**Crop spraying drone for small rice farms**

**Who and why**
- Contractors treat small, wet paddies that a tractor can't enter. Knapsack spraying is slow and exposes the operator.
- They need an electric, unmanned, remotely piloted aircraft that sprays from low over the crop and is handled by one person.

**Spraying**
- Payload: 6 litres (6 kg) of water-based spray.
- Dose: 20 to 35 litres per hectare at 4 m/s, over a swath of at least 2.2 m.
- No more than 50 ml left in the tank after draining on level ground.
- The filler takes a standard DIN 45 screw cap and can be reached with the batteries aboard.

**Flight**
- 12 minutes in the air per charge, with the tank emptying on the way.
- Peak lift at least 1.6 times the full take-off weight, for gusts.
- On a lost signal, spraying stops and the aircraft returns or lands.

**Size, mass and handling**
- Ready to fly: within 2.0 m across, 1.6 m front to back and 0.65 m high.
- No more than 12.5 kg with batteries and an empty tank.
- Level landing at 3 g with a full tank, without lasting damage.
- One person replaces a damaged motor with its support using hand tools, without dismantling the frame.

**Environment**
- Electrics keep working in the aircraft's own spray drift.

**Must work with**
- The battery pack our customers own: lithium polymer, 22.2 V, 12 Ah, 180 A peak, 1.6 kg, 76 × 190 × 68 mm, QS8 plug. The number of packs is open.

**Making**
- 60 aircraft a year.
- The maker is a small sheet-metal and machining workshop that assembles by hand.
- Hard tools for pressure moulding only where at least 1,000 identical pieces a year are needed.

The designer's answer:

**1. Weights and load cases**

I budget 10 kg with packs and an empty tank. A rough sum of the pieces comes nearer 11 kg, so I size for 11 + 6 = 17 kg, or 167 N.

- Hover: 167 / 4 = 42 N a rotor, if there are four.
- Full thrust: 86 N a rotor for the structure.
- Level landing at 3 g: 17 × 9.81 × 3 = 500 N, or 125 N a leg.
- Full tank in that landing: 195 N.

**2. Four large rotors instead of six**

With 150 mm between tips, the 1.6 m length limit allows six 490 mm propellers in a ring (1.13 m² of disc) or four of 725 mm (1.65 m²). Four give more disc area with fewer motors and arms. The price is that a failed motor brings the aircraft down. The flight controller therefore gets a satellite fence, set for each field, that is to keep a fall clear of people, on the way home too, even if a strip of crop stays unsprayed. How far it must stand off from them, by height and speed, is still to be worked out.

I take stock 24 inch (610 mm) propellers on a 1,080 mm motor diagonal. They give 1.17 m², enough for the flight time, and leave about 145 mm between tips. The arms rise 6°, and the rotors lean inward with them.

**3. Two packs in series, and direct drive**

In hover a rotor needs 42^1.5 / √(2 × 1.2 × 0.292) = 325 W of ideal power, so 490 W at the shaft at 66% efficiency. At 3,600 rpm that is 1.3 N m. With 80% motor and controller efficiency, four draw 55 A from 44.4 V. The same two packs in parallel would need 110 A, and heavier leads throughout.

The 6215 motor turns 140 rpm/V, so it gives 0.068 N m/A:

| | Needs | Has |
|---|---|---|
| Hover | 1.3 N m | 2.0 N m at 30 A |
| Full thrust | 2.5 N m at 37 A | 2.7 N m at 40 A |

There is no reducer. The speed controller is limited to 37 A. The motor's two bearings carry the 86 N, which its supplier must confirm. Full thrust draws up to 4 × 39 = 156 A for seconds, against the packs' 180 A.

**4. Arms that leave from above**

Each arm is a 25 × 1 mm tube of 6061-T6, held in two slit clamps between deck plates 40 mm apart. At the outer clamp's edge, 86 N × 346 mm / 435 mm³ = 68 MPa. The clamps, 56 mm apart, take about 625 N and 540 N.

Carbon plates and tubes would save about 0.4 kg. The mass limit doesn't need it, and the workshop can saw, cut and mill aluminium itself.

Folding arms would put a hinge at the most heavily loaded section, and the aircraft fits its envelope without them. Instead, three screws on top of the deck free an arm. The tip of one enters a hole in the tube, so the arm can neither turn nor slide out.

**5. Electrics under the packs**

The distribution board lies between the plates, and the packs lie on top. An octagonal hatch, 136 mm across flats, lets the board out: its sockets reach 64.4 mm from the centre against the hatch's 68 mm. A 1.5 mm lid on a foam seal shuts it. Four printed panels close the sides, with notches in their feet so that any water runs out.

**6. A tank on the centre line**

The tank hangs under the deck between the legs of the landing hoops, so the balance hardly moves as it empties. Its outlet elbow lies 31 mm above the pump's inlet, which keeps the pump flooded.

The tank is rotationally moulded polyethylene with a 3 mm wall, since 60 a year don't justify a pressure mould. It holds 6.2 litres to the roof. The filler leans out in front of the deck, clear of the packs. A float breather lets air in and out.

Four 3 mm hangers carry it. In the landing each takes 49 N, and bending at its slot is 49 × 9.5 / 15 = 31 MPa.

**7. A boom wider than the rotors**

Nozzles under the motors would be about 760 mm apart, too little for the swath. A 1,724 mm boom puts the outer pair 1,700 mm apart, for an expected swath of about 2.5 m.

Four tips at 0.4 L/min and 3 bar give 1.6 L/min. At 4 m/s over 2.5 m that is 27 L/ha. The hydraulic power is only 8 W. The pump's motor is rated 0.12 N m at 3,000 rpm, or 38 W, and a relief valve limits the pressure to 3.5 bar.

**8. Hoops, skids and one joint**

Legs under the motors would give a wider track, but would load each arm with 125 N × 344 mm = 43 N m, against 30 N m in flight. They would also tie every arm change to the landing gear.

So two bent hoops of 14 × 2 mm tube stand under the deck, on a 490 mm track. At their pin holes a level landing gives 125 × 183 / 150 ≈ 150 MPa, without counting the help of the cross bars. Yield is at least 240 MPa.

Skids, rails, legs and cross bars all meet at right angles. One moulded half therefore serves all twelve joints.

**9. How each family is made**

- Deck plates, lids and pump tray: cut from sheet and anodised; the bent hangers are 5052-H32, which takes a tight bend.
- Arm clamps and motor pods: milled. M3 screws on one side of a clamp and M4 on the other prevent wrong fitting.
- Straight tubes: sawn and drilled. Hoops are bent in the T4 temper at 35 mm radius, then aged to T6.
- Tee halves: injection moulded in PA6-GF30 with 1° draft; 24 × 60 = 1,440 a year earns the tool.
- Panels, nozzle holders and boom clamps: printed in PA12, with no tool.
- Filler mouth: turned, then spin-welded to the tank on a 90° cone.
- Bought: motors, propellers, controllers, pump, nozzles, fittings, connectors and fasteners.

**10. Leads and hoses**

- 8 AWG leads run from the packs to screw terminals, through a 125 A fuse. Either pack's plug cuts all supply.
- Supply and signal leads run inside each arm, sealed by split rubber bushes. The speed controller sits on the pod's lid, under the motor.
- The pump's lead follows a rear leg.
- A 12 mm hose feeds the pump; 8 mm hoses run to the nozzles.
- The two feed hoses to the boom cross over the rails and are tied there, which keeps them at least 139 mm above the ground. Hung between the legs, they would sag to skid height and could catch on stubble, which could tip the aircraft at take-off with its rotors turning.

**11. Assembly and service**

1. Build each arm with its pod, motor, controller and leads.
2. Fit clamps, spacers and panels to the bottom plate, then the top plate.
3. Slide in the arms, plugs first, and tighten them from above.
4. Lower the board through the hatch, connect it, thread the straps and shut the lid.
5. Clamp on the hoops, then hang the tank.
6. Add rails, cross bars with pump, and skids.
7. Fit boom, nozzles and hoses, and tie the feed hoses to the rails.
8. Fit propellers, packs and antenna mast.

To change an arm, take off packs and lid, pull its two plugs and loosen three screws. The boom lifts from its seats once its two caps are off and its two feed hoses are pulled. It then draws out sideways, with the nozzles and holders of one side taken off.

**12. Check against the brief**

| Target | Verdict |
|---|---|
| 6 litres | To be tested: 6.2 litres to the roof, so the breather must let air out until the level is 3 mm below it |
| 20 to 35 L/ha | To be tested: 27 by calculation, but it depends on the swath |
| Swath 2.2 m | To be tested; 2.5 m expected |
| 50 ml left | About 4 ml below the outlet's slots; what stays on the flat outer floor is to be tested, and if it's too much, that floor must slope too |
| DIN 45 filler, reachable | Met: 44 × 4 mm thread, and the mouth's centre is 36 mm in front of the deck |
| 12 minutes | To be tested: 80% of 12 Ah at a mean of 43 A (55 full, 29 empty, pump 1.4) gives 13 minutes |
| Lift 1.6 times weight | To be tested: 4 × 76 / 167 = 1.8, if full thrust is only 76 N a rotor |
| Lost signal | To be tested; the flight controller commands the pump |
| 2.0 × 1.6 × 0.65 m | Met: 1.73 × 1.36 × 0.55 m |
| 12.5 kg | 10 kg budget, 11 kg estimated; to be weighed, and handling by one person to be tried |
| Level landing at 3 g | To be tested: plain bending is 150 of 240 MPa in the hoops and 31 of 160 MPa in the hangers; the pin holes' notch and the inserts' hold in the tank wall must be worked out first |
| Arm change | Met: hand tools, and the deck plates stay together |
| Spray drift | To be tested, but the four strap slots beside the lid are open and must first be sealed |
| Customers' packs | Met: two in series on QS8 sockets, 156 A against 180 A |
| 60 a year, tooling limit | Met: only the tee half has a pressure mould, for 1,440 a year against 1,000 |

Weak spots still open:

- The outer nozzles stand about 170 mm outside the rotor tips, where the tip vortices can carry spray away. The middle nozzle gap is 800 mm against 450 mm at the sides, so evenness needs a field test; if it fails, the nozzles must move along the boom.
- A 3 g landing on one skid doubles the hoop's load, to about 300 MPa if the cross bars don't help. It could bend, so before release either the cross bars' share must be shown to suffice or the hoops need a larger tube.
- With a full tank throughout, 80% of the charge lasts only about 10 minutes.
- Peak thrust falls off near the end of a charge, so lift must be measured at 42 V too.
- The tank has no baffles, so sloshing must be tried in flight.

design.py (build123d, millimetres) builds the pieces and their assembly, and ends with product, the parts list, where each made piece names the folder of its shop programs. Its other words: bodies: what moves as one, the first standing still; joins: how the copies of a body hold; joints: a tree, each at 0 in the pose drawn; cables: drawn only; order: each copy with the way it comes from, and how far; show: about six seconds of the product at work; comes_out: pulls right out; in_place: wound, tied or threaded where it sits; carries: the load of its use; yearly: how many are made in a year; spec: the ratings, loads, sizes and flows of such a product; drives: what moves each axis; tools: tool points with their payload; balances: it walks, flies, swims or balances. Part 1 of 3:

FILE: design.py
"""Four-rotor boom sprayer, 6 litres. The nose with the red pods is at -y, and the boom runs along x."""
import math

from build123d import *


UP = (Align.CENTER, Align.CENTER, Align.MIN)
DOWN = (Align.CENTER, Align.CENTER, Align.MAX)
SIDES = (-1, 1)
CORNERS = [(i, j) for j in SIDES for i in SIDES]
M3_CLEAR, M4_CLEAR, M5_CLEAR, M3_CORE, M4_CORE = 3.4, 4.5, 5.3, 2.5, 3.3
LEAD_IN, PRESS = 0.5, 0.03

PLATE_T, DECK_GAP, DECK_Z = 2, 40, 400
DECK_MID, DECK_TOP = DECK_Z + DECK_GAP / 2, DECK_Z + DECK_GAP + PLATE_T
DECK_END, DECK_WAIST, DECK_REACH, DECK_TIP, DECK_R = 146, 118, 199, 26, 8
DECK_END_HALF, DECK_WAIST_HALF = 104, 62
RIM_SPACERS = ((110, 32), (24, 138))  # they keep the deck from twisting between the arms
HATCH_HALF, HATCH_R = 68, 15  # the board lifts out through a hatch under the packs
COVER, COVER_R, COVER_EAR, SEAL_T, SEAL_SQUEEZE = (152, 188), 6, 14, 2, 0.6  # a lid on a foam seal shuts the hatch and bears the packs
COVER_SCREWS = [(0, -77), (0, 80), (-83, 0), (83, 0)]
PANEL_T, PANEL_INSET, PANEL_PLAY, PANEL_EYE, WEEP = 1.5, 2, 0.2, 6.8, (6, 1.5)  # four panels shut the gap between the plates against spray
AERIAL_D, AERIAL_BORE, AERIAL_L, AERIAL_SEAT, AERIAL_Z, AERIAL_WAY = 3, 1.5, 120, 12, 14, (1, 0, -1)  # one aerial on each side, at right angles to the other
CLINCH_HOLE, STANDOFF_D, SPACER_TAP = {3: 4.2, 4: 5.4}, 4.2, 12
# Each lead's plug passes its hole in the deck, and a split grommet then closes it: place, hole, lead
PUMP_GROMMET, LAMP_GROMMET, MAST_GROMMET = ((26, 102), 16, 4), ((12, -136), 10, 2.5), ((45, 122), 10, 2.5)

MOTOR_R, DIHEDRAL, ARM_ANGLES = 540, 6, (225, 135, 45, 315)
ARM_D, ARM_WALL, ARM_L, ARM_END = 25, 1, 380, 42
CLAMP_R, CLAMP_W, CLAMP_SPAN, CLAMP_PITCH, CLAMP_BORE, SLIT = (134, 190), 12, 44, 35, ARM_D + 0.05, 1.2
CLAMP_TAP, CLAMP_DRILL, PINCH_TAP = 7.5, 9, 9
PIN_D, PIN_L, PIN_SEAT, PIN_HOLE = 3, 6, 2.98, 3.3  # ISO 2338 pins locate pods and hoops, and a screw's tip each arm
SLOPE = math.tan(math.radians(DIHEDRAL))
SEAT_LOW, SEAT_HIGH = (DECK_GAP / 2 + s * SLOPE * (CLAMP_R[1] - CLAMP_R[0]) / 2 for s in SIDES)
MOTOR_Z = DECK_MID + SLOPE * (MOTOR_R - sum(CLAMP_R) / 2)

# Pod: the origin is where the arm's axis meets the motor's
POD_R, POD_TOP, POD_UNDER, POD_WALL, POD_EDGE, POD_BLEND = 38, 16, 14.5, 3, 1.5, 8
NECK_W, NECK_END, NECK_ROOT, NECK_GAP, NECK_CORNER = 42, 88, 40, 0.3, 3
CAP_FLANGE, CAP_HUMP, POD_PIN_X, LID_T = 6, 27, -64, 1.5
CAP_SCREWS = [(POD_PIN_X + 15 * i, 17 * j) for i, j in CORNERS]
LID_SCREWS, LID_BOSS, CAVITY_CORNER = [(33, 0), (-35.5, 17), (-35.5, -17)], 4.5, 6.5
POD_TAP, POD_DRILL = 11, 13
LEAD_X, LEAD_HOLE, DRAIN_X, DRAIN_D = 22, 10, -32, 3  # the drain lies at the lid's lowest point
ESC, ESC_Y, BULLET_X, BULLET_Z, BULLET_D, BULLET_L = (42, 30, 12), -8, (4, -2, -8), 6, 3.5, 7
ARM_POD_HOLE = ARM_END + POD_PIN_X
ARM_ROOT_HOLE = ARM_END - (MOTOR_R - CLAMP_R[0]) / math.cos(math.radians(DIHEDRAL)) + SLOPE * (ARM_D - ARM_WALL) / 2

# Motor, a 6215 outrunner with 24 slots and 28 poles, bought complete and balanced
BASE_D, BASE_RIM, BASE_HUB_D, BASE_HUB, BASE_TOP = 70, 4, 48, 7, 30
SPIGOT_D, SPIGOT_H, SPIGOT_HOLE, MOTOR_PCD = 23.95, 2, 24, 38
STATOR_D, STATOR_BORE, STATOR_Z, STATOR_H, STATOR_SHOULDER, SLOTS = 62, 26, 11, 15, 31, 24
BELL_D, RING_BORE, RING_Z, AIR_GAP, POLES = 72, 68, 7, 0.5, 28
BELL_ROOF, BELL_EAVE, BELL_CROWN, BELL_TOP = 31, 35, 37, 39
BELL_HUB_D, VENTS, VENT_R, SPOKE_W, VENT_CORNER = 30, 6, (18, 30), 7, 3.5
SHAFT_D, SHAFT_HEAD_D, SHAFT_HEAD_H = 8, 9.95, 6

# Propellers, 24 x 8 inch. Blade rows: radius, chord, thickness
PROP_PITCH, PROP_HUB_D, PROP_HUB_H, PROP_BORE, PROP_PCD, PROP_PLATE_D = 203, 34, 8, 10, 20, 30
BLADE = [(13, 19, 7), (28, 23, 6.5), (50, 36, 6), (80, 50, 5.5), (115, 54, 5), (160, 50, 4.2), (210, 42, 3.4), (255, 33, 2.6), (285, 24, 2), (299, 16, 1.5), (305, 7, 1)]
PROP_ANGLES = (22, 10, 18, 35)

# Landing gear
TUBE_D, HOOP_WALL, SKID_WALL, TUBE_WALL, HOOP_Y, HOOP_BEND, SPLAY = 14, 2, 1.5, 1, 120, 35, 12.5
SADDLE_SEAT, SADDLE_SPAN, SADDLE_PITCH, SADDLE_X, CLAMP_GAP, CLAMP_CORNER = 10, 34, 24, 62, 0.7, 2
HOOP_Z = DECK_Z - PLATE_T - SADDLE_SEAT
SKID_X, SKID_FRONT, SKID_REAR, SKID_KICK, SKID_BEND, SKID_TAIL = 245, 230, 222, 14, 56, 30
SLEEVE_D, SLEEVE_L, SLEEVE_Y = 30, 70, 183
SKID_Z, TUBE_GAP = SLEEVE_D / 2, TUBE_D / 2 + 2
LEAN = math.tan(math.radians(SPLAY))
HOOP_CORNER = SKID_X - LEAN * (HOOP_Z - SKID_Z)
LEG_L = math.hypot(SKID_X - HOOP_CORNER, HOOP_Z - SKID_Z) - TUBE_GAP
RAIL_X, BAR_Y = 215, 40
RAIL_Z = SKID_Z + (SKID_X - RAIL_X) / LEAN
RAIL_L, BAR_L = 2 * (HOOP_Y - TUBE_GAP), 2 * (RAIL_X - TUBE_GAP)
TEE_WALL, TEE_RUN, TEE_BRANCH, TEE_WEB, TEE_GAP, TEE_DRAFT, TEE_BLEND = 3, 20, 30, 19, 0.3, 1, 1
TEE_BOLT, TEE_GRIP, TEE_BOSS, TEE_CLEAR, TEE_HOLE = 21, 9.8, 8, 3.3, 3.2  # a bolt goes through each tube of a tee

# Boom and nozzles
BOOM_D, BOOM_WALL, BOOM_L, BOOM_RISE, NOZZLE_X = 12, 2, 1724, 17, (400, 850)
BOOM_Z = RAIL_Z + BOOM_RISE
RING_WALL, RING_L, LUG_W, LUG_OUT = 3, 16, 10, 3.5
BOOM_CAP_SEAT, BOOM_CAP_SPAN, BOOM_CAP_PITCH = 9, 30, 21
INSERT_D, INSERT_L, PIP_D, PIP_H = 4, 8, 2.8, 1.6  # heat-set inserts M3, and a pip that centres and clocks the boom
BOOM_SQUEEZE = 0.15  # the cap presses the boom so far into its seat and then lands on the inserts, which are set to a gauge that lies in the seat
TAB_T, TAB_TOP, TAB_HOLE, EAR_T, EAR_W = 4, 9.5, 13.5, 4, 14
HOSE_DROP, VALVE_DROP, NOZZLE_END, SOCKET_END, SOCKET_DEPTH = 24, 41, 63, 20, 14
HOSE_D, HOSE_BORE, SUCTION_D, SUCTION_BORE = 8, 5, 12, 8
HOSE_Z, HOSE_GRIP = BOOM_Z - HOSE_DROP, 0.1

# Pump, 123 x 76 x 52 without its valve's cap
PUMP_Y, PUMP_AXIS, PUMP_MOUNT, PUMP_FOOT, PUMP_D = -45, 26, 2, 3, 46
PUMP_HEAD_X, PUMP_JOINT_X, PUMP_END_X, PORT_X, PORT_RISE, PORT_END = -47, 8, 76, -35, 10, 38
PUMP_FOOT_X, RELIEF_D, RELIEF_L = 23, 14, 5
PUMP_SCREWS = [(PUMP_FOOT_X + 29 * i, 29 * j) for i, j in CORNERS]
TRAY_HALF, TRAY_FRONT, TRAY_REAR, TRAY_RIVET_X, RIVET_HOLE = 95, 82, 49, 86, 4.1
TRAY_Z = RAIL_Z + TUBE_D / 2
PUMP_Z = TRAY_Z + PLATE_T + PUMP_MOUNT
PORT_Z, FORK_Y = PUMP_Z + PUMP_AXIS + PORT_RISE, -104

# Tank, 6.2 litres to the roof: the origin is the middle of its floor's rim
TANK_W, TANK_L, TANK_H, TANK_Z, TANK_CORNER, TANK_EDGE, TANK_WALL = 256, 254, 104, 268, 30, 8, 3
SUMP_R, SUMP_FLAT, SUMP_DEPTH, BUSH_HOLE, ELBOW_Z = 110, 22, 8, 16, 228
STEM_D, STEM_L, STEM_BARB, BREATHER_Y = 11, 8, 0.4, 70
OUTLET_D, OUTLET_TURN, ELBOW_REACH, DRAIN_DROP, DRAIN_THREAD, DRAIN_PITCH = 16, 45, 24, 18, 8, 1.5
OUTLET_DROP = TANK_Z - SUMP_DEPTH - ELBOW_Z
FILLER_X, FILLER_H, FILLER_YAW, FILLER_RISE, FILLER_L, FILLER_BLEND = -52, 58, 25, 42, 60, 4
FILLER_D, FILLER_PITCH, FILLER_THREAD, FILLER_HOLE, FILLER_EDGE = 44, 4, 16, 36, 6  # DIN 45 closure
MOUTH_L, MOUTH_WAIST, MOUTH_BORE, MOUTH_TIP, MOUTH_COLLAR = 22, 39, 32, 2.5, 41
MOUTH_CONE, MOUTH_END = (MOUTH_L + (FILLER_D - d) / 2 for d in (MOUTH_COLLAR, FILLER_HOLE))  # a 90 degree cone is the weld's face
TANK_CAP_D, TANK_CAP_H, GASKET_T, GASKET_SQUEEZE = 52, 20, 2.5, 0.4
HANGER_X, HANGER_W, HANGER_SLOT, HANGER_BEND, HANGER_FOOT_Z, HANGER_TAIL, HANGER_SCREW_Y = 89, 18, 8, 4, 343, 7, 139
HANGER_T, HANGER_CORNER, HANGER_SLOT_L, HANGER_SLOT_Z = 3, 4, 34, -31
ANCHOR_FLATS, ANCHOR_NECK, ANCHOR_L, ANCHOR_TAP, ANCHOR_COLLAR, ANCHOR_BOSS = 9, 7, 10, 8, 1, 15  # blind inserts M4, moulded into the wall
HANGER_Y = TANK_L / 2 + ANCHOR_COLLAR
HANGER_DROP = DECK_Z - PLATE_T - HANGER_FOOT_Z

# Packs and what stands on the deck
PACK, PACK_EDGE, PACK_X, PACK_Y, PAD_T = (76, 190, 68), 5, 38.5, 10, 2
COVER_Z = DECK_TOP + SEAL_T - SEAL_SQUEEZE
PACK_Z, PACK_FRONT = COVER_Z + LID_T + PAD_T, PACK_Y - PACK[1] / 2
ALARM_SIZE, ALARM_X, ALARM_BACK = (30, 24, 13), 17, 18
STRAP_W, STRAP_T, STRAP_Y = 20, 1.5, (PACK_Y - 55, PACK_Y + 55)
STRAP_X = PACK_X + PACK[0] / 2
INLET_X, INLET_Y, INLET_SCREW, INLET_WINDOW, INLET_RISE, INLET_SINK = 48, -120, 18, (13, 26), 16, 4
QS8_PITCH, XT60_PITCH = 12.5, 7.2
MAST_AT, MAST_D, MAST_BORE, MAST_L = (78, 128), 8, 4, 90
FOOT_D, FOOT_H, FOOT_FLANGE_D, FOOT_FLANGE_H, FOOT_SOCKET, FOOT_BORE, FOOT_STUD, FOOT_RELIEF = 13, 16, 18, 2, 12, 8.1, (8, 8), (6.2, 2)
FOOT_PITCH, FOOT_TIP = 1.25, 0.9
MAST_Z = DECK_TOP + FOOT_H - FOOT_SOCKET
LAMP_Y, LAMP_DROP, LAMP_COLLAR = -138, 56, (8, 12)

# Between the plates
BOARD_HALF, BOARD_T, POST_H = 57, 1.6, 6
BOARD_HOLES, BOARD_HOLE = [(21 * i, 50 * j) for i, j in CORNERS] + [(35 * i, -7) for i in SIDES], 3.2  # the last two posts back the terminals
# Solder holes of the AMASS sockets: distance from the board's middle, pitch, poles, drill
ARM_PINS, PUMP_PINS = (49, XT60_PITCH, 2, 2.7), (49, 3.5, 3, 1.9)
# Screw terminals M5 for the packs' minus, the packs' plus and the fused rail; the last two take a MIDI fuse, whose holes lie 30 apart
TERMINAL, TERMINAL_X, TERMINAL_Y, FUSE_PITCH, FUSE_BLADE, EYE_T, EYE_L, EYE_RISE = 10, 46, -16, 30, 0.8, 1.2, 21, 3.6
TERMINAL_PINS, TERMINAL_PITCH, TERMINAL_DRILL = 4, 2.54, 1.5
TERMINAL_SCREW, SPRING_WASHER_D, SPRING_WASHER_T = (5, 10), 11, 1.2
TERMINALS = [(-TERMINAL_X, TERMINAL_Y), (TERMINAL_X, TERMINAL_Y), (TERMINAL_X, TERMINAL_Y + FUSE_PITCH)]
BOARD_TOP = DECK_Z + POST_H + BOARD_T
MAIN_D, SUPPLY_D, PHASE_D, SIGNAL_D, COAX_D = 6.5, 3.5, 2.4, 2, 1.2
ARM_BUSH_GRIP, LEAD_BUSH_GRIP, BUSH_FLANGE, SUPPLY_DROP, SIGNAL_RISE, PHASE_PITCH = 0.8, 0.4, 2, 6, 4, 2.8
CONTROLLER, RECEIVER, RECEIVER_X, RECEIVER_PORT, LINK_AT = (46, 62, 14), (26, 46, 12), 76, (-7, 0), (-10, 36)
# The flight controller's ports: four rotors, link, antenna, lamp, receiver
CONTROLLER_PORTS = [(-15, -23), (-15, 23), (15, 23), (15, -23), (-5, 23), (5, 23), (5, -23), (15, 0)]
# Connectors: width, height, length of the plug, depth of mating
QS8, XT60, MR30, GH = (25, 12, 16, 10), (15.6, 8, 20, 7.7), (11.5, 5.5, 14, 6.1), (8.4, 4.8, 2, 4)
# The body of a socket on the board: its length behind and before the solder holes
XT60_BODY, MR30_BODY = (1.85, 7.65), (1.85, 8.05)


def along(origin, z, x=None):
    """A place whose z axis points the given way."""
    return Plane(origin, z_dir=z, x_dir=x).location if x else Plane(origin, z_dir=z).location


def turned(profile):
    """The face within an outline of (radius, z), ready to be revolved about z."""
    with BuildSketch(Plane.XZ) as section:
        with BuildLine():
            Polyline(*profile, close=True)
        make_face()
    return section.sketch


def on_circle(diameter, count=4, start=45):
    return [(diameter / 2 * math.cos(math.radians(a)), diameter / 2 * math.sin(math.radians(a))) for a in (start + 360 * k / count for k in range(count))]


def spun(point, angle):
    return tuple(Vector(point).rotate(Axis.Z, angle))[:2]


def tube(d, bore, length, align=UP):
    with BuildPart() as part:
        Cylinder(d / 2, length, align=align)
        Cylinder(bore / 2, length, align=align, mode=Mode.SUBTRACT)
    return part.part


# ---------------------------------------------------------------- deck

# A clamp takes M3 screws on its slit side and M4 on the other, so that it fits one way only.
SLIT_SCREWS, BACK_SCREWS = ([spun((r, s * CLAMP_PITCH / 2), a) for r in CLAMP_R for a in ARM_ANGLES] for s in (1, -1))
ROOT_SCREWS = [spun((CLAMP_R[0], 0), a) for a in ARM_ANGLES]
SADDLE_SCREWS = [(i * SADDLE_X, j * HOOP_Y + s * SADDLE_PITCH / 2) for i, j in CORNERS for s in SIDES]
RIM_SCREWS = [(i * x, j * y) for x, y in RIM_SPACERS for i, j in CORNERS]
SPACERS = SADDLE_SCREWS + RIM_SCREWS
CLINCH_NUTS = [(i * HANGER_X, j * HANGER_SCREW_Y) for i, j in CORNERS] + [(0, LAMP_Y)]
INLET_SCREWS = [(i * INLET_X, INLET_Y + j * INLET_SCREW) for i, j in CORNERS]
TRAY_RIVETS = [(i * TRAY_RIVET_X, j * BAR_Y) for i, j in CORNERS]
PUMP_HOLES = [(x, PUMP_Y + y) for x, y in PUMP_SCREWS]


def deck_outline():
    quarter = [(DECK_WAIST, DECK_WAIST_HALF), spun((DECK_REACH, -DECK_TIP), 45), spun((DECK_REACH, DECK_TIP), 45), (DECK_END_HALF, DECK_END)]
    half = quarter + [(-x, y) for x, y in quarter[::-1]]
    with BuildSketch() as sketch:
        Polygon(*half, *[(-x, -y) for x, y in half], align=None)
        fillet(sketch.vertices(), DECK_R)
        with Locations(*SLIT_SCREWS, *SPACERS):
            Circle(M3_CLEAR / 2, mode=Mode.SUBTRACT)
        with Locations(*BACK_SCREWS):
            Circle(M4_CLEAR / 2, mode=Mode.SUBTRACT)
    return sketch.sketch


def make_bottom_plate():
    outline = deck_outline()
    with BuildPart() as part:
        with BuildSketch():
            add(outline)
            with Locations(*BOARD_HOLES):
                Circle(STANDOFF_D / 2, mode=Mode.SUBTRACT)
            with Locations(*CLINCH_NUTS):
                Circle(CLINCH_HOLE[4] / 2, mode=Mode.SUBTRACT)
            for at, hole, _ in (PUMP_GROMMET, LAMP_GROMMET):
                with Locations(at):
                    Circle(hole / 2, mode=Mode.SUBTRACT)
        extrude(amount=PLATE_T)
    return part.part


def hatch_outline():
    with BuildSketch() as sketch:
        RegularPolygon(HATCH_HALF, 8, major_radius=False, rotation=22.5)
        fillet(sketch.vertices(), HATCH_R)
    return sketch.sketch


def make_top_plate():
    outline, hatch = deck_outline(), hatch_outline()
    with BuildPart() as part:
        with BuildSketch():
            add(outline)
            add(hatch, mode=Mode.SUBTRACT)
            with Locations(*[(i * (STRAP_X + 1), y) for i in SIDES for y in STRAP_Y]):
                SlotOverall(STRAP_W + 5, 3.5, rotation=90, mode=Mode.SUBTRACT)
            with Locations(*[(i * INLET_X, INLET_Y) for i in SIDES]):
                RectangleRounded(*INLET_WINDOW, 1, mode=Mode.SUBTRACT)
            with Locations(*INLET_SCREWS, *ROOT_SCREWS):
                Circle(M3_CLEAR / 2, mode=Mode.SUBTRACT)
            with Locations(*COVER_SCREWS):
                Circle(CLINCH_HOLE[3] / 2, mode=Mode.SUBTRACT)
            with Locations(MAST_GROMMET[0]):
                Circle(MAST_GROMMET[1] / 2, mode=Mode.SUBTRACT)
            with Locations(MAST_AT):
                Circle(FOOT_STUD[0] / 2 + 0.2, mode=Mode.SUBTRACT)
        extrude(amount=PLATE_T)
    return part.part


def cover_outline():
    with BuildSketch() as sketch:
        with Locations((0, PACK_Y)):
            RectangleRounded(*COVER, COVER_R)
        SlotCenterToCenter(2 * COVER_SCREWS[-1][0], COVER_EAR)
        fillet(sketch.vertices().filter_by(lambda v: abs(v.Y) < COVER_EAR and abs(v.X) < COVER[0] / 2 + 1), COVER_R / 2)
        with Locations(*COVER_SCREWS):
            Circle(M3_CLEAR / 2, mode=Mode.SUBTRACT)
    return sketch.sketch


def make_hatch_lid():
    outline = cover_outline()
    with BuildPart() as part:
        extrude(outline, LID_T)
    return part.part


def make_hatch_seal():
    outline, hatch = cover_outline(), hatch_outline()
    with BuildPart() as part:
        with BuildSketch():
            add(outline)
            add(hatch, mode=Mode.SUBTRACT)
        extrude(amount=SEAL_T)
    return part.part


def make_grip_pad():
    with BuildPart() as part:
        with BuildSketch():
            with Locations((0, PACK_Y)):
                RectangleRounded(*COVER, COVER_R)
            with Locations(*COVER_SCREWS[:2]):
                Circle(M3_CLEAR, mode=Mode.SUBTRACT)
        extrude(amount=PAD_T)
    return part.part


def deck_panel(edge, half, spacer):
    """A wall on the +x side from one outer arm clamp to the next. Its eyes slip over two spacers, and notches in its foot let water out."""
    x, tip = edge - PANEL_INSET, spun((CLAMP_R[1], -(CLAMP_SPAN + PANEL_T) / 2 - PANEL_PLAY), 45)
    eyes = [(spacer[0], s * spacer[1]) for s in SIDES]
    with BuildPart() as part:
        with BuildSketch():
            with BuildLine():
                FilletPolyline((tip[0], -tip[1]), (x, -half), (x, half), tip, radius=DECK_R)
            trace(line_width=PANEL_T)
            with Locations(*eyes):
                Circle(PANEL_EYE / 2 + PANEL_T)
                Rectangle(x - spacer[0], 2 * PANEL_T, align=(Align.MIN, Align.CENTER))
                Circle(PANEL_EYE / 2, mode=Mode.SUBTRACT)
        extrude(amount=DECK_GAP - PANEL_PLAY)
        with Locations(*[(x, s * (half - 2 * WEEP[0]), 0) for s in SIDES]):
            Box(2 * PANEL_T, *WEEP, align=UP, mode=Mode.SUBTRACT)
    return part.part


AERIAL = along((DECK_WAIST - PANEL_INSET, 0, AERIAL_Z), AERIAL_WAY, (0, 1, 0)) * Pos(0, 0, -AERIAL_SEAT)


def make_end_panel():
    return deck_panel(DECK_END, DECK_END_HALF, RIM_SPACERS[1][::-1])


def make_side_panel():
    wall = deck_panel(DECK_WAIST, DECK_WAIST_HALF, RIM_SPACERS[0])
    with BuildPart() as part:
        add(wall)
        with Locations(AERIAL):
            Cylinder(AERIAL_D / 2 + PANEL_T, AERIAL_SEAT + 5, align=UP)
            Cylinder((AERIAL_D + PANEL_PLAY) / 2, 2 * AERIAL_SEAT, align=UP, mode=Mode.SUBTRACT)
    return part.part


def arm_clamp(seat, locked=False):
    """A slit clamp as high as the deck's gap: the origin is on the arm's axis, y is up, and z points toward the motor."""
    foot, slit, top, side = -seat, DECK_GAP / 2 - seat, DECK_GAP - seat, CLAMP_PITCH / 2
    up, down = (0, 1, 0), (0, -1, 0)
    with BuildPart() as part:
        with Locations((0, slit, 0)):
            Box(CLAMP_SPAN, DECK_GAP, CLAMP_W)
            Box(CLAMP_SPAN, SLIT, CLAMP_W, align=(Align.MIN, Align.CENTER, Align.CENTER), mode=Mode.SUBTRACT)
        Cylinder(CLAMP_BORE / 2, 2 * CLAMP_W, rotation=(-DIHEDRAL, 0, 0), mode=Mode.SUBTRACT)
        with Locations(along((-side, foot, 0), up), along((-side, top, 0), down)):
            Cylinder(2, CLAMP_TAP, align=UP, mode=Mode.SUBTRACT)
            Cylinder(M4_CORE / 2, CLAMP_DRILL, align=UP, mode=Mode.SUBTRACT)
        with Locations(along((side, foot, 0), up)):
            Cylinder(1.5, CLAMP_TAP, align=UP, mode=Mode.SUBTRACT)
        with Locations(along((side, slit, 0), down)):
            Cylinder(M3_CLEAR / 2, DECK_GAP / 2, align=DOWN, mode=Mode.SUBTRACT)
            Cylinder(1.5, PINCH_TAP, align=UP, mode=Mode.SUBTRACT)
            Cylinder(M3_CORE / 2, DECK_GAP / 2, align=UP, mode=Mode.SUBTRACT)
        if locked:
            with Locations(along((0, top, 0), down)):
                Cylinder(1.5, top, align=UP, mode=Mode.SUBTRACT)
    return part.part


def half_clamp(seat, bore, span, pitch, pinned=False):
    """Half of a split clamp: it stands on z = 0, and the tube runs along x at the height of the seat."""
    with BuildPart() as part:
        with BuildSketch():
            RectangleRounded(CLAMP_W, span, CLAMP_CORNER)
            with Locations(*[(0, s * pitch / 2) for s in SIDES]):
                Circle(M3_CLEAR / 2, mode=Mode.SUBTRACT)
            if pinned:
                Circle(PIN_SEAT / 2, mode=Mode.SUBTRACT)
        extrude(amount=seat - CLAMP_GAP)
        with Locations((0, 0, seat)):
            Cylinder(bore / 2, 2 * CLAMP_W, rotation=(0, 90, 0), mode=Mode.SUBTRACT)
    return part.part


def make_low_clamp():
    return arm_clamp(SEAT_LOW, locked=True)


def make_high_clamp():
    return arm_clamp(SEAT_HIGH)


def make_saddle():
    return half_clamp(SADDLE_SEAT, TUBE_D, SADDLE_SPAN, SADDLE_PITCH, pinned=True)


def make_power_board():
    with BuildPart() as part:
        with BuildSketch():
            RegularPolygon(BOARD_HALF, 8, major_radius=False, rotation=22.5)
            with Locations(*BOARD_HOLES):
                Circle(BOARD_HOLE / 2, mode=Mode.SUBTRACT)
            for angle, (reach, pitch, poles, drill) in ((90, PUMP_PINS), *((a, ARM_PINS) for a in ARM_ANGLES)):
                with Locations(Rot(0, 0, angle) * Pos(reach, 0)), GridLocations(0, pitch, 1, poles):
                    Circle(drill / 2, mode=Mode.SUBTRACT)
            with Locations(*TERMINALS), GridLocations(TERMINAL_PITCH, TERMINAL_PITCH, TERMINAL_PINS, TERMINAL_PINS):
                Circle(TERMINAL_DRILL / 2, mode=Mode.SUBTRACT)
        extrude(amount=BOARD_T)
    return part.part


FOOT_PROFILE = [(FOOT_D / 2 - 1, FOOT_H), (FOOT_D / 2, FOOT_H - 1), (FOOT_D / 2, FOOT_FLANGE_H + 1), (FOOT_D / 2 + 1, FOOT_FLANGE_H),
                (FOOT_FLANGE_D / 2 - LEAD_IN, FOOT_FLANGE_H), (FOOT_FLANGE_D / 2, FOOT_FLANGE_H - LEAD_IN), (FOOT_FLANGE_D / 2, 0)]


def make_mast_foot():
    (stud, length), (relief, width) = FOOT_STUD, FOOT_RELIEF
    section = turned([(FOOT_BORE / 2 + LEAD_IN, FOOT_H), *FOOT_PROFILE, (relief / 2, 0), (relief / 2, -width), (stud / 2, -width), (stud / 2, FOOT_TIP - length), (stud / 2 - FOOT_TIP, -length),
                      (0, -length), (0, FOOT_H - FOOT_SOCKET), (FOOT_BORE / 2, FOOT_H - FOOT_SOCKET), (FOOT_BORE / 2, FOOT_H - LEAD_IN)])
    with BuildPart() as part:
        revolve(section, Axis.Z)
    return part.part


def make_mast():
    return tube(MAST_D, MAST_BORE, MAST_L)


# ---------------------------------------------------------------- arms and pods

def make_arm():
    """The outer end is at the origin, and the tube runs toward -x."""
    with BuildPart() as part:
        with BuildSketch(Plane.YZ):
            Circle(ARM_D / 2)
            Circle(ARM_D / 2 - ARM_WALL, mode=Mode.SUBTRACT)
        extrude(amount=-ARM_L)
        for x, side in ((ARM_POD_HOLE, DOWN), (ARM_ROOT_HOLE, UP)):
            with Locations((x, 0, 0)):
                Cylinder(PIN_HOLE / 2, ARM_D, align=side, mode=Mode.SUBTRACT)
    return part.part


def pod_outline(reach, corner=0):
    """The round head with its neck, as far as x = -reach."""
    with BuildSketch() as sketch:
        Circle(POD_R)
        Rectangle(reach, NECK_W, align=(Align.MAX, Align.CENTER))
        fillet(sketch.vertices().filter_by(lambda v: -POD_R < v.X < 0), POD_BLEND)
        if corner:
            fillet(sketch.vertices().group_by(Axis.X)[0], corner)
    return sketch.sketch


def pod_cavity():
    with BuildSketch() as sketch:
        Circle(POD_R - POD_WALL)
        with Locations(LID_SCREWS[0]):
            Circle(LID_BOSS, mode=Mode.SUBTRACT)
        fillet(sketch.vertices().filter_by(lambda v: abs(v.Y) > 1), CAVITY_CORNER)
    return sketch.sketch


def make_pod():
    outline, cavity = pod_outline(NECK_END, NECK_CORNER), pod_cavity()
    under = Plane.XY.offset(-POD_UNDER)
    with BuildPart() as part:
        with BuildSketch(under):
            add(outline)
        extrude(amount=POD_UNDER + POD_TOP)
        chamfer(part.edges().group_by(Axis.Z)[-1], POD_EDGE)
        with Locations((-NECK_ROOT, 0, NECK_GAP)):
            Box(NECK_END, 2 * POD_R, POD_TOP, align=(Align.MAX, Align.CENTER, Align.MAX), mode=Mode.SUBTRACT)
        with BuildSketch(under):
            add(cavity)
        extrude(amount=POD_UNDER + POD_TOP - POD_WALL, mode=Mode.SUBTRACT)
        with BuildSketch(Plane.YZ):
            Circle(ARM_D / 2)
            Rectangle(ARM_D, POD_TOP, align=(Align.CENTER, Align.MAX))
        extrude(amount=-NECK_END, mode=Mode.SUBTRACT)
        with Locations((0, 0, POD_TOP)):
            CounterSinkHole(SPIGOT_HOLE / 2, SPIGOT_HOLE / 2 + LEAD_IN, POD_TOP, 90)
            with Locations(*on_circle(MOTOR_PCD)):
                Hole(M4_CLEAR / 2, POD_TOP)
            with Locations((LEAD_X, 0)):
                Hole(LEAD_HOLE / 2, POD_TOP)
        with Locations(*[(x, y, NECK_GAP) for x, y in CAP_SCREWS], *[(x, y, -POD_UNDER) for x, y in LID_SCREWS]):
            Cylinder(1.5, POD_TAP, align=UP, mode=Mode.SUBTRACT)
            Cylinder(M3_CORE / 2, POD_DRILL, align=UP, mode=Mode.SUBTRACT)
    return part.part


def cap_outline():
    with BuildSketch() as sketch:
        with Locations((-NECK_ROOT - NECK_GAP, 0)):
            Rectangle(NECK_END - NECK_ROOT - NECK_GAP, NECK_W, align=(Align.MAX, Align.CENTER))
        fillet(sketch.vertices().group_by(Axis.X)[0], NECK_CORNER)
    return sketch.sketch


def make_pod_cap():
    outline = cap_outline()
    with BuildPart() as part:
        with BuildSketch(Plane.XY.offset(-NECK_GAP)):
            add(outline)
        extrude(amount=NECK_GAP - POD_TOP)
        with Locations(*[(POD_PIN_X, s * (CAP_HUMP + NECK_W) / 2, -NECK_GAP - CAP_FLANGE) for s in SIDES]):
            Box(NECK_END, NECK_W, POD_TOP, align=DOWN, mode=Mode.SUBTRACT)
        chamfer(part.edges().group_by(Axis.Z)[0].filter_by(Axis.X), POD_EDGE)
        with BuildSketch(Plane.YZ):
            Circle(ARM_D / 2)
        extrude(amount=-NECK_END, mode=Mode.SUBTRACT)
        with Locations(*CAP_SCREWS):
            Hole(M3_CLEAR / 2, POD_TOP)
        with Locations((POD_PIN_X, 0)):
            Hole(PIN_SEAT / 2, POD_TOP)
    return part.part


def make_pod_lid():
    outline = pod_outline(NECK_ROOT)
    with BuildPart() as part:
        with BuildSketch():
            add(outline)
            with Locations(*LID_SCREWS):
                Circle(M3_CLEAR / 2, mode=Mode.SUBTRACT)
            with Locations((DRAIN_X, 0)):
                Circle(DRAIN_D / 2, mode=Mode.SUBTRACT)
        extrude(amount=LID_T)
    return part.part


BULLETS = [along((x, ESC[1] / 2, BULLET_Z), (0, 1, 0)) for x in BULLET_X]


def make_speed_controller():
    with BuildPart() as part:
        with BuildSketch():
            RectangleRounded(*ESC[:2], 3)
        extrude(amount=ESC[2])
        with Locations((0, -ESC[1] / 4, ESC[2])), GridLocations(0, 4, 1, 3):
            Box(ESC[0] - 8, 2, 1.5, align=DOWN, mode=Mode.SUBTRACT)
        with Locations(*BULLETS):
            Cylinder(BULLET_D / 2, BULLET_L + 1, align=DOWN, mode=Mode.SUBTRACT)
    return part.part


def make_phase_plug():
    """A bullet plug in its sleeve; the pin points to -z."""
    with BuildPart() as part:
        Cylinder(BULLET_D / 2 + 0.75, BULLET_L, align=UP)
        Cylinder((BULLET_D + PRESS) / 2, BULLET_L, align=DOWN)
        chamfer(part.edges().sort_by(Axis.Z)[0], LEAD_IN)
    return part.part


# ---------------------------------------------------------------- motors

def make_motor_base():
    """The motor's foot, with the hub that holds its two sealed bearings."""
    bore = SHAFT_D / 2 + 0.025
    section = turned([(bore, BASE_TOP), (STATOR_BORE / 2, BASE_TOP), (STATOR_BORE / 2, STATOR_Z), (STATOR_SHOULDER / 2, STATOR_Z), (STATOR_SHOULDER / 2, BASE_HUB), (BASE_HUB_D / 2, BASE_HUB),
                      (BASE_D / 2, BASE_RIM), (BASE_D / 2, 0), (SPIGOT_D / 2, 0), (SPIGOT_D / 2, LEAD_IN - SPIGOT_H), (SPIGOT_D / 2 - LEAD_IN, -SPIGOT_H), (bore, -SPIGOT_H)])
    with BuildPart() as part:
        revolve(section, Axis.Z)
        with Locations(*on_circle(MOTOR_PCD)):
            Cylinder(2, BASE_HUB, align=UP, mode=Mode.SUBTRACT)
        with Locations((LEAD_X, 0)):
            Cylinder(LEAD_HOLE / 2, BASE_HUB, align=UP, mode=Mode.SUBTRACT)
    return part.part


def bell_vents():
    with BuildSketch() as sketch:
        Circle(VENT_R[1])
        Circle(VENT_R[0], mode=Mode.SUBTRACT)
        with PolarLocations(0, VENTS // 2, angular_range=180):
            Rectangle(BELL_D, SPOKE_W, mode=Mode.SUBTRACT)
        fillet(sketch.vertices(), VENT_CORNER)
    return sketch.sketch


def make_bell():
    """The motor's turning part, with its magnets and shaft; the shaft's head centres the propeller."""
    head = BELL_TOP + SHAFT_HEAD_H
    section = turned([(0, head), (SHAFT_HEAD_D / 2 - LEAD_IN, head), (SHAFT_HEAD_D / 2, head - LEAD_IN), (SHAFT_HEAD_D / 2, BELL_TOP), (BELL_HUB_D / 2 - LEAD_IN, BELL_TOP),
                      (BELL_HUB_D / 2, BELL_TOP - LEAD_IN), (BELL_HUB_D / 2, BELL_CROWN), (BELL_D / 2 - 1, BELL_EAVE), (BELL_D / 2, BELL_EAVE - 1), (BELL_D / 2, RING_Z),
                      (RING_BORE / 2, RING_Z), (RING_BORE / 2, BELL_ROOF), (SHAFT_D / 2, BELL_ROOF), (SHAFT_D / 2, -SPIGOT_H), (0, -SPIGOT_H)])
    vents = bell_vents()
    with BuildPart() as part:
        revolve(section, Axis.Z)
        extrude(vents, BELL_TOP, dir=(0, 0, 1), mode=Mode.SUBTRACT)
        with Locations(*on_circle(PROP_PCD)):
            Cylinder(1.5, BELL_TOP, align=UP, mode=Mode.SUBTRACT)
        with BuildSketch(Plane.XY.offset(STATOR_Z)):
            with PolarLocations(STATOR_D / 2 + AIR_GAP, POLES):
                Rectangle(3, 5.5, align=(Align.MIN, Align.CENTER))
        extrude(amount=STATOR_H)
    return part.part


def make_stator():
    with BuildPart() as part:
        with BuildSketch(Plane.XY.offset(STATOR_Z)):
            Circle(STATOR_D / 2)
            Circle(STATOR_BORE / 2, mode=Mode.SUBTRACT)
            with PolarLocations(STATOR_D / 2, SLOTS, 180 / SLOTS):
                Rectangle(3, 1.6, mode=Mode.SUBTRACT)
        extrude(amount=STATOR_H)
        with BuildSketch(Plane.XY.offset(STATOR_Z - 3)):
            with PolarLocations(STATOR_D / 2 - 7, SLOTS):
                Rectangle(10, 4.6)
        extrude(amount=STATOR_H + 6)
    return part.part


def blade_section(radius, chord, thick, hand):
    """A cambered section across the blade, set to the pitch; the root flattens into the hub."""
    grown = min(max((radius - BLADE[0][0]) / (BLADE[2][0] - BLADE[0][0]), 0), 1)
    angle = min(math.degrees(math.atan(PROP_PITCH / (2 * math.pi * radius))), 23) * grown
    foil = [(0.42, 0), (0.36, 0.36), (0.15, 0.62), (-0.2, 0.48), (-0.58, 0.03)], [(-0.58, -0.09), (-0.2, -0.2), (0.15, -0.36), (0.36, -0.26), (0.42, 0)]
    spot = lambda u, v: (lambda p: Vector(radius, hand * p[0], PROP_HUB_H / 2 + p[1]))(spun((u * chord, (v - 0.13) * thick), angle))
    back, face = ([spot(*p) for p in side] for side in foil)
    return Face(Wire([Edge.make_spline(face + back[1:], parameters=list(range(9))), Edge.make_line(back[-1], face[0])]))


def propeller(hand):
    """hand: 1 turns anticlockwise from above, -1 clockwise."""
    sections = [blade_section(*row, hand) for row in BLADE]
    with BuildPart() as part:
        blade = loft(sections)
        add(blade.rotate(Axis.Z, 180))
        Cylinder(PROP_HUB_D / 2, PROP_HUB_H, align=UP)
        Cylinder(PROP_BORE / 2, PROP_HUB_H, align=UP, mode=Mode.SUBTRACT)
        with Locations(*on_circle(PROP_PCD)):
            Cylinder(M3_CLEAR / 2, PROP_HUB_H, align=UP, mode=Mode.SUBTRACT)
    return part.part


def make_anticlockwise_propeller():
    return propeller(1)


def make_clockwise_propeller():
    return propeller(-1)


def make_propeller_plate():
    with BuildPart() as part:
        with BuildSketch():
            Circle(PROP_PLATE_D / 2)
            with Locations(*on_circle(PROP_PCD)):
                Circle(M3_CLEAR / 2, mode=Mode.SUBTRACT)
        extrude(amount=PLATE_T)
    return part.part


# ---------------------------------------------------------------- landing gear

def bolt_hole(centre, way):
    """A hole through both walls of a tube: its mouth, its way, its diameter and its depth."""
    way = Vector(way).normalized()
    return Vector(centre) + way * TUBE_D / 2, -way, TEE_HOLE, TUBE_D + 2


def wall_hole(x, z, d):
    """A hole through the upper or the lower wall of a tube that lies along x."""
    return Vector(x, 0, z), Vector(0, 0, -z).normalized(), d, abs(z)


FOOT_BOLT_Z = SKID_Z + TEE_BOLT * math.cos(math.radians(SPLAY))
HOOP_HOLES = ([bolt_hole((i * (SKID_X - LEAN * (z - SKID_Z)), 0, z - HOOP_Z), (i, 0, LEAN)) for i in SIDES for z in (FOOT_BOLT_Z, RAIL_Z)]
              + [wall_hole(i * SADDLE_X, TUBE_D / 2, PIN_HOLE) for i in SIDES])
SKID_HOLES = [bolt_hole((0, j * HOOP_Y, 0), (1, 0, 0)) for j in SIDES]
RAIL_HOLES = [bolt_hole((s * x, 0, 0), way) for s in SIDES for x, way in ((BAR_Y, (0, 0, 1)), (HOOP_Y - TEE_BOLT, (0, -1, LEAN)))]
BAR_HOLES = [hole for s in SIDES for hole in (bolt_hole((s * (RAIL_X - TEE_BOLT), 0, 0), (0, 0, 1)), wall_hole(s * TRAY_RIVET_X, TUBE_D / 2, RIVET_HOLE))]
BOOM_HOLES = [wall_hole(s * RAIL_X, -BOOM_D / 2, PIN_HOLE) for s in SIDES]


def hoop_path():
    foot = Vector(HOOP_CORNER, 0, 0) + Vector(LEAN, 0, -1).normalized() * LEG_L
    return [Vector(-foot.X, 0, foot.Z), Vector(-HOOP_CORNER, 0, 0), Vector(HOOP_CORNER, 0, 0), foot]


def skid_path():
    kick = Vector(0, 1, 0).rotate(Axis.X, SKID_KICK)
    reach = SKID_BEND * math.tan(math.radians(SKID_KICK / 2))
    corner = Vector(0, SKID_REAR + reach, 0)
    return [Vector(0, -SKID_FRONT, 0), corner, corner + kick * (reach + SKID_TAIL)]


def bent_tube(points, radius, wall, holes):
    with BuildPart() as part:
        with BuildLine() as path:
            FilletPolyline(*points, radius=radius)
        with BuildSketch(Plane(points[0], z_dir=points[1] - points[0])):
            Circle(TUBE_D / 2)
            Circle(TUBE_D / 2 - wall, mode=Mode.SUBTRACT)
        sweep(path=path.line)
        for mouth, inward, size, depth in holes:
            with Locations(along(mouth, inward)):
                Cylinder(size / 2, 2 * depth, mode=Mode.SUBTRACT)
    return part.part


def make_hoop():
    return bent_tube(hoop_path(), HOOP_BEND, HOOP_WALL, HOOP_HOLES)


def make_skid():
    return bent_tube(skid_path(), SKID_BEND, SKID_WALL, SKID_HOLES)


def straight_tube(d, wall, length, holes):
    with BuildPart() as part:
        with BuildSketch(Plane.YZ):
            Circle(d / 2)
            Circle(d / 2 - wall, mode=Mode.SUBTRACT)
        extrude(amount=length / 2, both=True)
        for mouth, inward, size, depth in holes:
            with Locations(along(mouth, inward)):
                Cylinder(size / 2, 2 * depth, mode=Mode.SUBTRACT)
    return part.part


def make_rail():
    return straight_tube(TUBE_D, TUBE_WALL, RAIL_L, RAIL_HOLES)


def make_cross_bar():
    return straight_tube(TUBE_D, TUBE_WALL, BAR_L, BAR_HOLES)


def make_boom():
    return straight_tube(BOOM_D, BOOM_WALL, BOOM_L, BOOM_HOLES)


def tee_body():
    """The outside of a tee's half: the through tube runs along x, and the branch along +y."""
    outer, web = TUBE_D / 2 + TEE_WALL, TEE_GAP + TEE_WALL
    with BuildPart() as part:
        Cylinder(outer, 3 * TEE_RUN, rotation=(0, 90, 0))
        Cylinder(outer - 0.6, 2 * TEE_BRANCH, rotation=(-90, 0, 0), align=UP)
        with BuildSketch():
            Rectangle(3 * TEE_RUN, 2 * TEE_BRANCH, align=(Align.CENTER, Align.MIN))
        extrude(amount=web)
        split(bisect_by=Plane.XY)
        fillet([e for e in part.edges() if e.center().Z > web - 0.1 and 0 < e.center().Y < 1.5 * TEE_BRANCH and abs(e.center().X) < 1.4 * TEE_RUN], TEE_BLEND)
        with BuildSketch():
            with Locations((0, 0), (0, TEE_BOLT)):
                Circle(TEE_BOSS / 2)
        extrude(amount=outer + 1, taper=TEE_DRAFT)
        with BuildSketch(Plane.XY.offset(TEE_GAP)):
            half = [(TEE_RUN, -2 * outer), (TEE_RUN, TEE_WEB), (outer + 2, TEE_BRANCH)]
            Polygon(*half, *[(-x, y) for x, y in half[::-1]], align=None)
        extrude(amount=TEE_GRIP - TEE_GAP, taper=TEE_DRAFT, mode=Mode.INTERSECT)
    return part.part


def make_tee_half():
    """Two equal halves make a tee. The branch tube stops on a shoulder, and a bolt through each tube draws the halves onto it."""
    body = tee_body()
    with BuildPart() as branch:
        Cylinder(TUBE_D / 2, 2 * TEE_BRANCH, rotation=(-90, 0, 0), align=UP)
        split(bisect_by=Plane((0, TUBE_GAP, TUBE_D / 2), z_dir=Vector(0, 1, 0).rotate(Axis.X, -TEE_DRAFT)))
    with BuildPart() as part:
        add(body)
        Cylinder(TUBE_D / 2, 3 * TEE_RUN, rotation=(0, 90, 0), mode=Mode.SUBTRACT)
        add(branch.part, mode=Mode.SUBTRACT)
        with BuildSketch(Plane.XY.offset(TUBE_D / 2 - 1)):
            with Locations((0, 0), (0, TEE_BOLT)):
                Circle(TEE_CLEAR / 2)
        extrude(amount=TUBE_D, taper=0.6, mode=Mode.SUBTRACT)
    return part.part


def make_skid_sleeve():
    with BuildPart() as part:
        Cylinder(SLEEVE_D / 2, SLEEVE_L)
        fillet(part.edges().filter_by(GeomType.CIRCLE), 2.5)
        Cylinder(TUBE_D / 2 - 0.3, SLEEVE_L, mode=Mode.SUBTRACT)
    return part.part


def tube_plug(d, bore):
    """The ribs are drawn as the tube folds them; free, they are 1 mm larger."""
    with BuildPart() as part:
        Cylinder(d / 2, 3, align=UP)
        fillet(part.edges().sort_by(Axis.Z)[-1], 2)
        Cylinder(bore / 2 - 1.2, 11, align=DOWN)
        with Locations(*[(0, 0, -3 * k) for k in (1, 2, 3)]):
            Cylinder(bore / 2 + PRESS, 1.2)
    return part.part


# ---------------------------------------------------------------- boom and nozzles

def lug_height(bore):
    return bore / 2 + RING_WALL + LUG_OUT


def pinch_ring(bore):
    """A slit ring round x with its lugs on top, and what is cut from it."""
    with BuildPart() as ring:
        Cylinder(bore / 2 + RING_WALL, RING_L, rotation=(0, 90, 0))
        with BuildSketch(Plane.XZ):
            with Locations((0, lug_height(bore) / 2 + 2)):
                RectangleRounded(RING_L - 4, lug_height(bore) + 5, 4)
        extrude(amount=LUG_W / 2, both=True)
    with BuildPart() as cut:
        Cylinder(bore / 2, 2 * RING_L, rotation=(0, 90, 0))
        Box(2 * RING_L, SLIT, 2 * lug_height(bore), align=UP)
        with Locations((0, 0, lug_height(bore))):
            Cylinder(M3_CLEAR / 2, 2 * LUG_W, rotation=(90, 0, 0))
        with Locations(*[along((s * RING_L / 2, 0, 0), (-s, 0, 0)) for s in SIDES]):
            Cone(bore / 2 + LEAD_IN, bore / 2, LEAD_IN, align=UP)
    return ring.part, cut.part


RAIL_RING = Rot(0, 0, 90) * Rot(180, 0, 0)
BOOM_CAP_SCREWS = [(0, s * BOOM_CAP_PITCH / 2) for s in SIDES]


def make_cross_clamp():
    """A pinch ring on the rail bears an open seat, from which the boom lifts once its cap is off."""
    ring, cut = (RAIL_RING * shape for shape in pinch_ring(TUBE_D))
    floor = TUBE_D / 2 + 1
    with BuildPart() as part:
        add(ring)
        Box(EAR_W, EAR_W, floor, align=UP)
        with BuildSketch(Plane.XY.offset(floor)):
            RectangleRounded(EAR_W, BOOM_CAP_SPAN, CLAMP_CORNER)
        extrude(amount=BOOM_RISE - CLAMP_GAP - floor)
        add(cut, mode=Mode.SUBTRACT)
        with Locations((0, 0, BOOM_RISE)):
            Cylinder(BOOM_D / 2, 2 * EAR_W, rotation=(0, 90, 0), mode=Mode.SUBTRACT)
            with Locations(*BOOM_CAP_SCREWS):
                Cylinder(INSERT_D / 2, BOOM_RISE - floor, align=DOWN, mode=Mode.SUBTRACT)
        with Locations((0, 0, BOOM_RISE - BOOM_D / 2)):
            Cylinder(PIP_D / 2, 2 * PIP_H)
        chamfer(part.faces().filter_by(Plane.XY).sort_by_distance((0, 0, BOOM_RISE))[0].edges(), LEAD_IN)
    return part.part


def make_boom_cap():
    return half_clamp(BOOM_CAP_SEAT, BOOM_D, BOOM_CAP_SPAN, BOOM_CAP_PITCH)


def make_nozzle_holder():
    ring, cut = pinch_ring(BOOM_D)
    with BuildPart() as part:
        add(ring)
        with Locations((0, EAR_T / 2, 0)):
            Box(EAR_W, TAB_T + EAR_T, TAB_TOP, align=DOWN)
        with Locations((0, (TAB_T + EAR_T) / 2, 0)):
            Box(EAR_W, EAR_T, TAB_HOLE + 4, align=DOWN)
        with Locations((0, 0, -TAB_HOLE)):
            Cylinder(M3_CLEAR / 2, RING_L, rotation=(90, 0, 0), mode=Mode.SUBTRACT)
        add(cut, mode=Mode.SUBTRACT)
    return part.part


def nozzle_body(ways):
    """The origin is on the boom's axis; the diaphragm valve stands out toward +x."""
    valve = along((0, 0, -VALVE_DROP), (1, 0, -0.2), (0, 1, 0))
    ports = [along((0, 0, -HOSE_DROP), (s, 0, 0)) for s in ways]
    with BuildPart() as part:
        with Locations((0, 0, -TAB_TOP)):
            Box(EAR_W, TAB_T, HOSE_DROP - TAB_TOP, align=DOWN)
        with Locations((0, 0, 4 - HOSE_DROP)):
            Cylinder(7.5, NOZZLE_END - HOSE_DROP + 4, align=DOWN)
        with Locations(*ports):
            Cylinder(6, SOCKET_END, align=UP)
        with Locations(valve):
            Cylinder(7, 14, align=UP)
        with BuildSketch(Plane(valve).offset(13)):
            Circle(12)
            with PolarLocations(12.6, 8):
                Circle(2, mode=Mode.SUBTRACT)
        extrude(amount=14)
        with Locations((0, 0, -TAB_HOLE)):
            Cylinder(M3_CLEAR / 2, RING_L, rotation=(90, 0, 0), mode=Mode.SUBTRACT)
        with Locations((0, 0, 3 - HOSE_DROP)):
            Cylinder(HOSE_BORE / 2 + 0.5, NOZZLE_END, align=DOWN, mode=Mode.SUBTRACT)
        with Locations(*ports):
            Cylinder(HOSE_BORE / 2, SOCKET_END, align=UP, mode=Mode.SUBTRACT)
            with Locations((0, 0, SOCKET_END)):
                Cylinder(HOSE_D / 2 - HOSE_GRIP, SOCKET_DEPTH, align=DOWN, mode=Mode.SUBTRACT)
    return part.part


def make_nozzle_cap():
    """Quarter-turn cap with its flat-fan tip; z = 0 is the end of the nozzle body."""
    section = turned([(7.48, 4), (10.5, 4), (11, 2), (11, -9), (8, -14), (4.5, -14), (4.5, -19), (3, -21), (0.6, -21), (0.6, -19), (3, -16), (3, 0), (7.48, 0)])
    with BuildPart() as part:
        revolve(section, Axis.Z)
        with Locations(*[(0, s * 11.5, -4) for s in SIDES]):
            Box(3, 5, 10)
        with Locations((0, 0, -21)):
            Box(10, 1.6, 2, mode=Mode.SUBTRACT)
    return part.part


def hose(corners, d=HOSE_D, bore=HOSE_BORE):
    """A hose out of one push fitting and into the next, in sweeping arcs; its origin is the first mouth."""
    points = [Vector(p) - Vector(corners[0]) for p in corners]
    ways = [(b - a).normalized() for a, b in zip(points, points[1:])]
    room = [(b - a).length / 2 - 0.5 for a, b in zip(points, points[1:])]
    room[0], room[-1] = 2 * room[0], 2 * room[-1]
    here = start = -ways[0] * SOCKET_DEPTH
    with BuildPart() as part:
        with BuildLine() as path:
            for p, a, b, reach in zip(points[1:], ways, ways[1:], map(min, room, room[1:])):
                Line(here, p - a * reach)
                TangentArc(p - a * reach, here := p + b * reach, tangent=a)
            Line(here, points[-1] + ways[-1] * SOCKET_DEPTH)
        with BuildSketch(Plane(start, z_dir=ways[0])):
            Circle(d / 2)
            Circle(bore / 2, mode=Mode.SUBTRACT)
        sweep(path=path.line)
    return part.part


FORK_MOUTHS = [(PORT_X + s * SOCKET_END, FORK_Y, PORT_Z) for s in SIDES]
# Each feed hose crosses over its rail midway between two tees, where a tie holds it clear of the stubble
FEED_REST = 0.1
FEED_Y, FEED_Z = -(HOOP_Y - TEE_BRANCH + BAR_Y + TEE_RUN) / 2, RAIL_Z + (TUBE_D + HOSE_D) / 2 + FEED_REST
LEFT_LOOP, RIGHT_LOOP = ([(s * x, y, z) for x, y, z in ((125, FORK_Y, PORT_Z), (175, FEED_Y, FEED_Z), (270, FEED_Y, FEED_Z), (335, 0, HOSE_Z))] for s in SIDES)
ELBOW_MOUTH, BOOM_SAG = (*spun((ELBOW_REACH, 0), OUTLET_TURN), ELBOW_Z), 6
# The suction hose leaves both ports straight, and no bend of it is tighter than R 45
SUCTION_LOOP = [(*spun((95, 0), OUTLET_TURN), ELBOW_Z), (33, 129, 213), (PORT_X, 110, PORT_Z)]

def make_left_hose():
    return hose([FORK_MOUTHS[0], *LEFT_LOOP, (SOCKET_END - NOZZLE_X[0], 0, HOSE_Z)])


def make_right_hose():
    return hose([FORK_MOUTHS[1], *RIGHT_LOOP, (NOZZLE_X[0] - SOCKET_END, 0, HOSE_Z)])


def make_boom_hose():
    span = NOZZLE_X[1] - NOZZLE_X[0] - 2 * SOCKET_END
    return hose([(span * k / 10, 0, z) for k, z in ((0, 0), (1, 0), (5, -BOOM_SAG), (9, 0), (10, 0))])


def make_suction_hose():
    return hose([ELBOW_MOUTH, *SUCTION_LOOP, (PORT_X, PUMP_Y + PORT_END, PORT_Z)], SUCTION_D, SUCTION_BORE)


def make_hose_tee():
    """The stem plugs into the pump's outlet, toward +y."""
    stem = PUMP_Y - PORT_END + SOCKET_DEPTH - FORK_Y
    with BuildPart() as part:
        Cylinder(7, 2 * SOCKET_END, rotation=(0, 90, 0))
        chamfer(part.edges().filter_by(GeomType.CIRCLE), 1)
        Cylinder(6, 12, rotation=(-90, 0, 0), align=UP)
        Cylinder(HOSE_D / 2, stem, rotation=(-90, 0, 0), align=UP)
        Cylinder(HOSE_BORE / 2, 2 * SOCKET_END, rotation=(0, 90, 0), mode=Mode.SUBTRACT)
        Cylinder(HOSE_BORE / 2 - 0.2, stem, rotation=(-90, 0, 0), align=UP, mode=Mode.SUBTRACT)
        with Locations(*[along((s * SOCKET_END, 0, 0), (-s, 0, 0)) for s in SIDES]):
            Cylinder(HOSE_D / 2 - HOSE_GRIP, SOCKET_DEPTH, align=UP, mode=Mode.SUBTRACT)
    return part.part


# ---------------------------------------------------------------- pump

def make_pump_tray():
    with BuildPart() as part:
        with BuildSketch():
            with Locations((0, (TRAY_REAR - TRAY_FRONT) / 2)):
                RectangleRounded(2 * TRAY_HALF, TRAY_FRONT + TRAY_REAR, DECK_R)
            with Locations(*[(s * 40, 13) for s in SIDES]):
                RectangleRounded(68, 36, DECK_R, mode=Mode.SUBTRACT)
            with Locations((-47, PUMP_Y)):
                RectangleRounded(54, 50, DECK_R, mode=Mode.SUBTRACT)
            with Locations(*TRAY_RIVETS):
                Circle(RIVET_HOLE / 2, mode=Mode.SUBTRACT)
            with Locations(*PUMP_HOLES):
                Circle(M4_CLEAR / 2, mode=Mode.SUBTRACT)
        extrude(amount=PLATE_T)
    return part.part


def across_pump(x):
    return Plane((x, 0, PUMP_AXIS), x_dir=(0, 1, 0), z_dir=(1, 0, 0))


def make_pump_motor():
    with BuildPart() as part:
        with BuildSketch(across_pump(PUMP_JOINT_X)):
            Circle(PUMP_D / 2 - 1)
            with PolarLocations(PUMP_D / 2 - 1, 12):
                Rectangle(2, 3)
        extrude(amount=PUMP_END_X - PUMP_JOINT_X - 8)
        with BuildSketch(across_pump(PUMP_END_X)):
            Circle(PUMP_D / 2 - 2)
        extrude(amount=-8)
        fillet(part.edges().sort_by(Axis.X)[-1], 3)
        with Locations((PUMP_JOINT_X + 4, 0, 0)):
            Box(44, 16, 8, align=(Align.MIN, Align.CENTER, Align.MIN))
        with BuildSketch():
            with Locations((PUMP_FOOT_X, 0)):
                RectangleRounded(72, 70, 6)
            with Locations(*PUMP_SCREWS):
                Circle(M4_CLEAR / 2, mode=Mode.SUBTRACT)
        extrude(amount=PUMP_FOOT)
        with Locations(across_pump(PUMP_JOINT_X)):
            Cylinder(3.025, 62, align=UP, mode=Mode.SUBTRACT)
        with Locations(across_pump(PUMP_JOINT_X + 9.9)):
            Cylinder(10.5, 40.2, align=UP, mode=Mode.SUBTRACT)
    return part.part


def make_pump_head():
    """Under the cap on its end a sprung valve opens at 3.5 bar, and leads what the nozzles don't take back to the inlet"""
    inlet, outlet = (along((PORT_X, s * PORT_END, PUMP_AXIS + PORT_RISE), (0, -s, 0)) for s in (1, -1))
    with BuildPart() as part:
        with BuildSketch(across_pump(PUMP_HEAD_X + 2)):
            with Locations((0, 2)):
                RectangleRounded(48, 48, 10)
        extrude(amount=28)
        chamfer(part.edges().group_by(Axis.X)[0], 2)
        with BuildSketch(across_pump(PUMP_JOINT_X)):
            Circle(PUMP_D / 2 - 1.5)
        extrude(amount=-26)
        with BuildSketch(across_pump(PUMP_HEAD_X)):
            with Locations((0, 2)), GridLocations(30, 30, 2, 2):
                Circle(3)
        extrude(amount=3)
        with BuildSketch(across_pump(PUMP_HEAD_X + 2)):
            with Locations((0, 2)):
                RegularPolygon(RELIEF_D / 2, 6, major_radius=False)
        extrude(amount=-2 - RELIEF_L)
        for port, d, bore in ((inlet, SUCTION_D - 2 * HOSE_GRIP, SUCTION_BORE), (outlet, HOSE_D - PRESS, HOSE_BORE)):
            with Locations(port):
                Cylinder(d / 2 + 3, 20, align=UP)
                Cylinder(d / 2, SOCKET_DEPTH, align=UP, mode=Mode.SUBTRACT)
                Cylinder(bore / 2, PORT_END, align=UP, mode=Mode.SUBTRACT)
        with Locations(across_pump(PORT_X)):
            Cylinder(16, 10, mode=Mode.SUBTRACT)
        with Locations(across_pump(PUMP_JOINT_X)):
            Cylinder(11, 22, align=DOWN, mode=Mode.SUBTRACT)
    return part.part


def make_pump_rotor():
    """Shaft, magnet and the eccentric that works the diaphragm."""
    with BuildPart() as part:
        with Locations(across_pump(PUMP_JOINT_X - 18)):
            Cylinder(3, 79, align=UP)
        with Locations(across_pump(PUMP_JOINT_X + 10)):
            Cylinder(10, 40, align=UP)
        with Locations(across_pump(PUMP_JOINT_X - 15)), Locations((1.5, 0)):
            Cylinder(8, 8, align=UP)
    return part.part


# ---------------------------------------------------------------- tank

FILLER_WAY = Vector(0, -1, 0).rotate(Axis.X, -FILLER_RISE).rotate(Axis.Z, -FILLER_YAW)
FILLER = Plane((FILLER_X, -TANK_L / 2, FILLER_H), x_dir=Vector(1, 0, 0).rotate(Axis.Z, -FILLER_YAW), z_dir=FILLER_WAY)
ANCHORS = [along((i * HANGER_X, j * TANK_L / 2, HANGER_FOOT_Z - TANK_Z), (0, j, 0), (1, 0, 0)) for i, j in CORNERS]
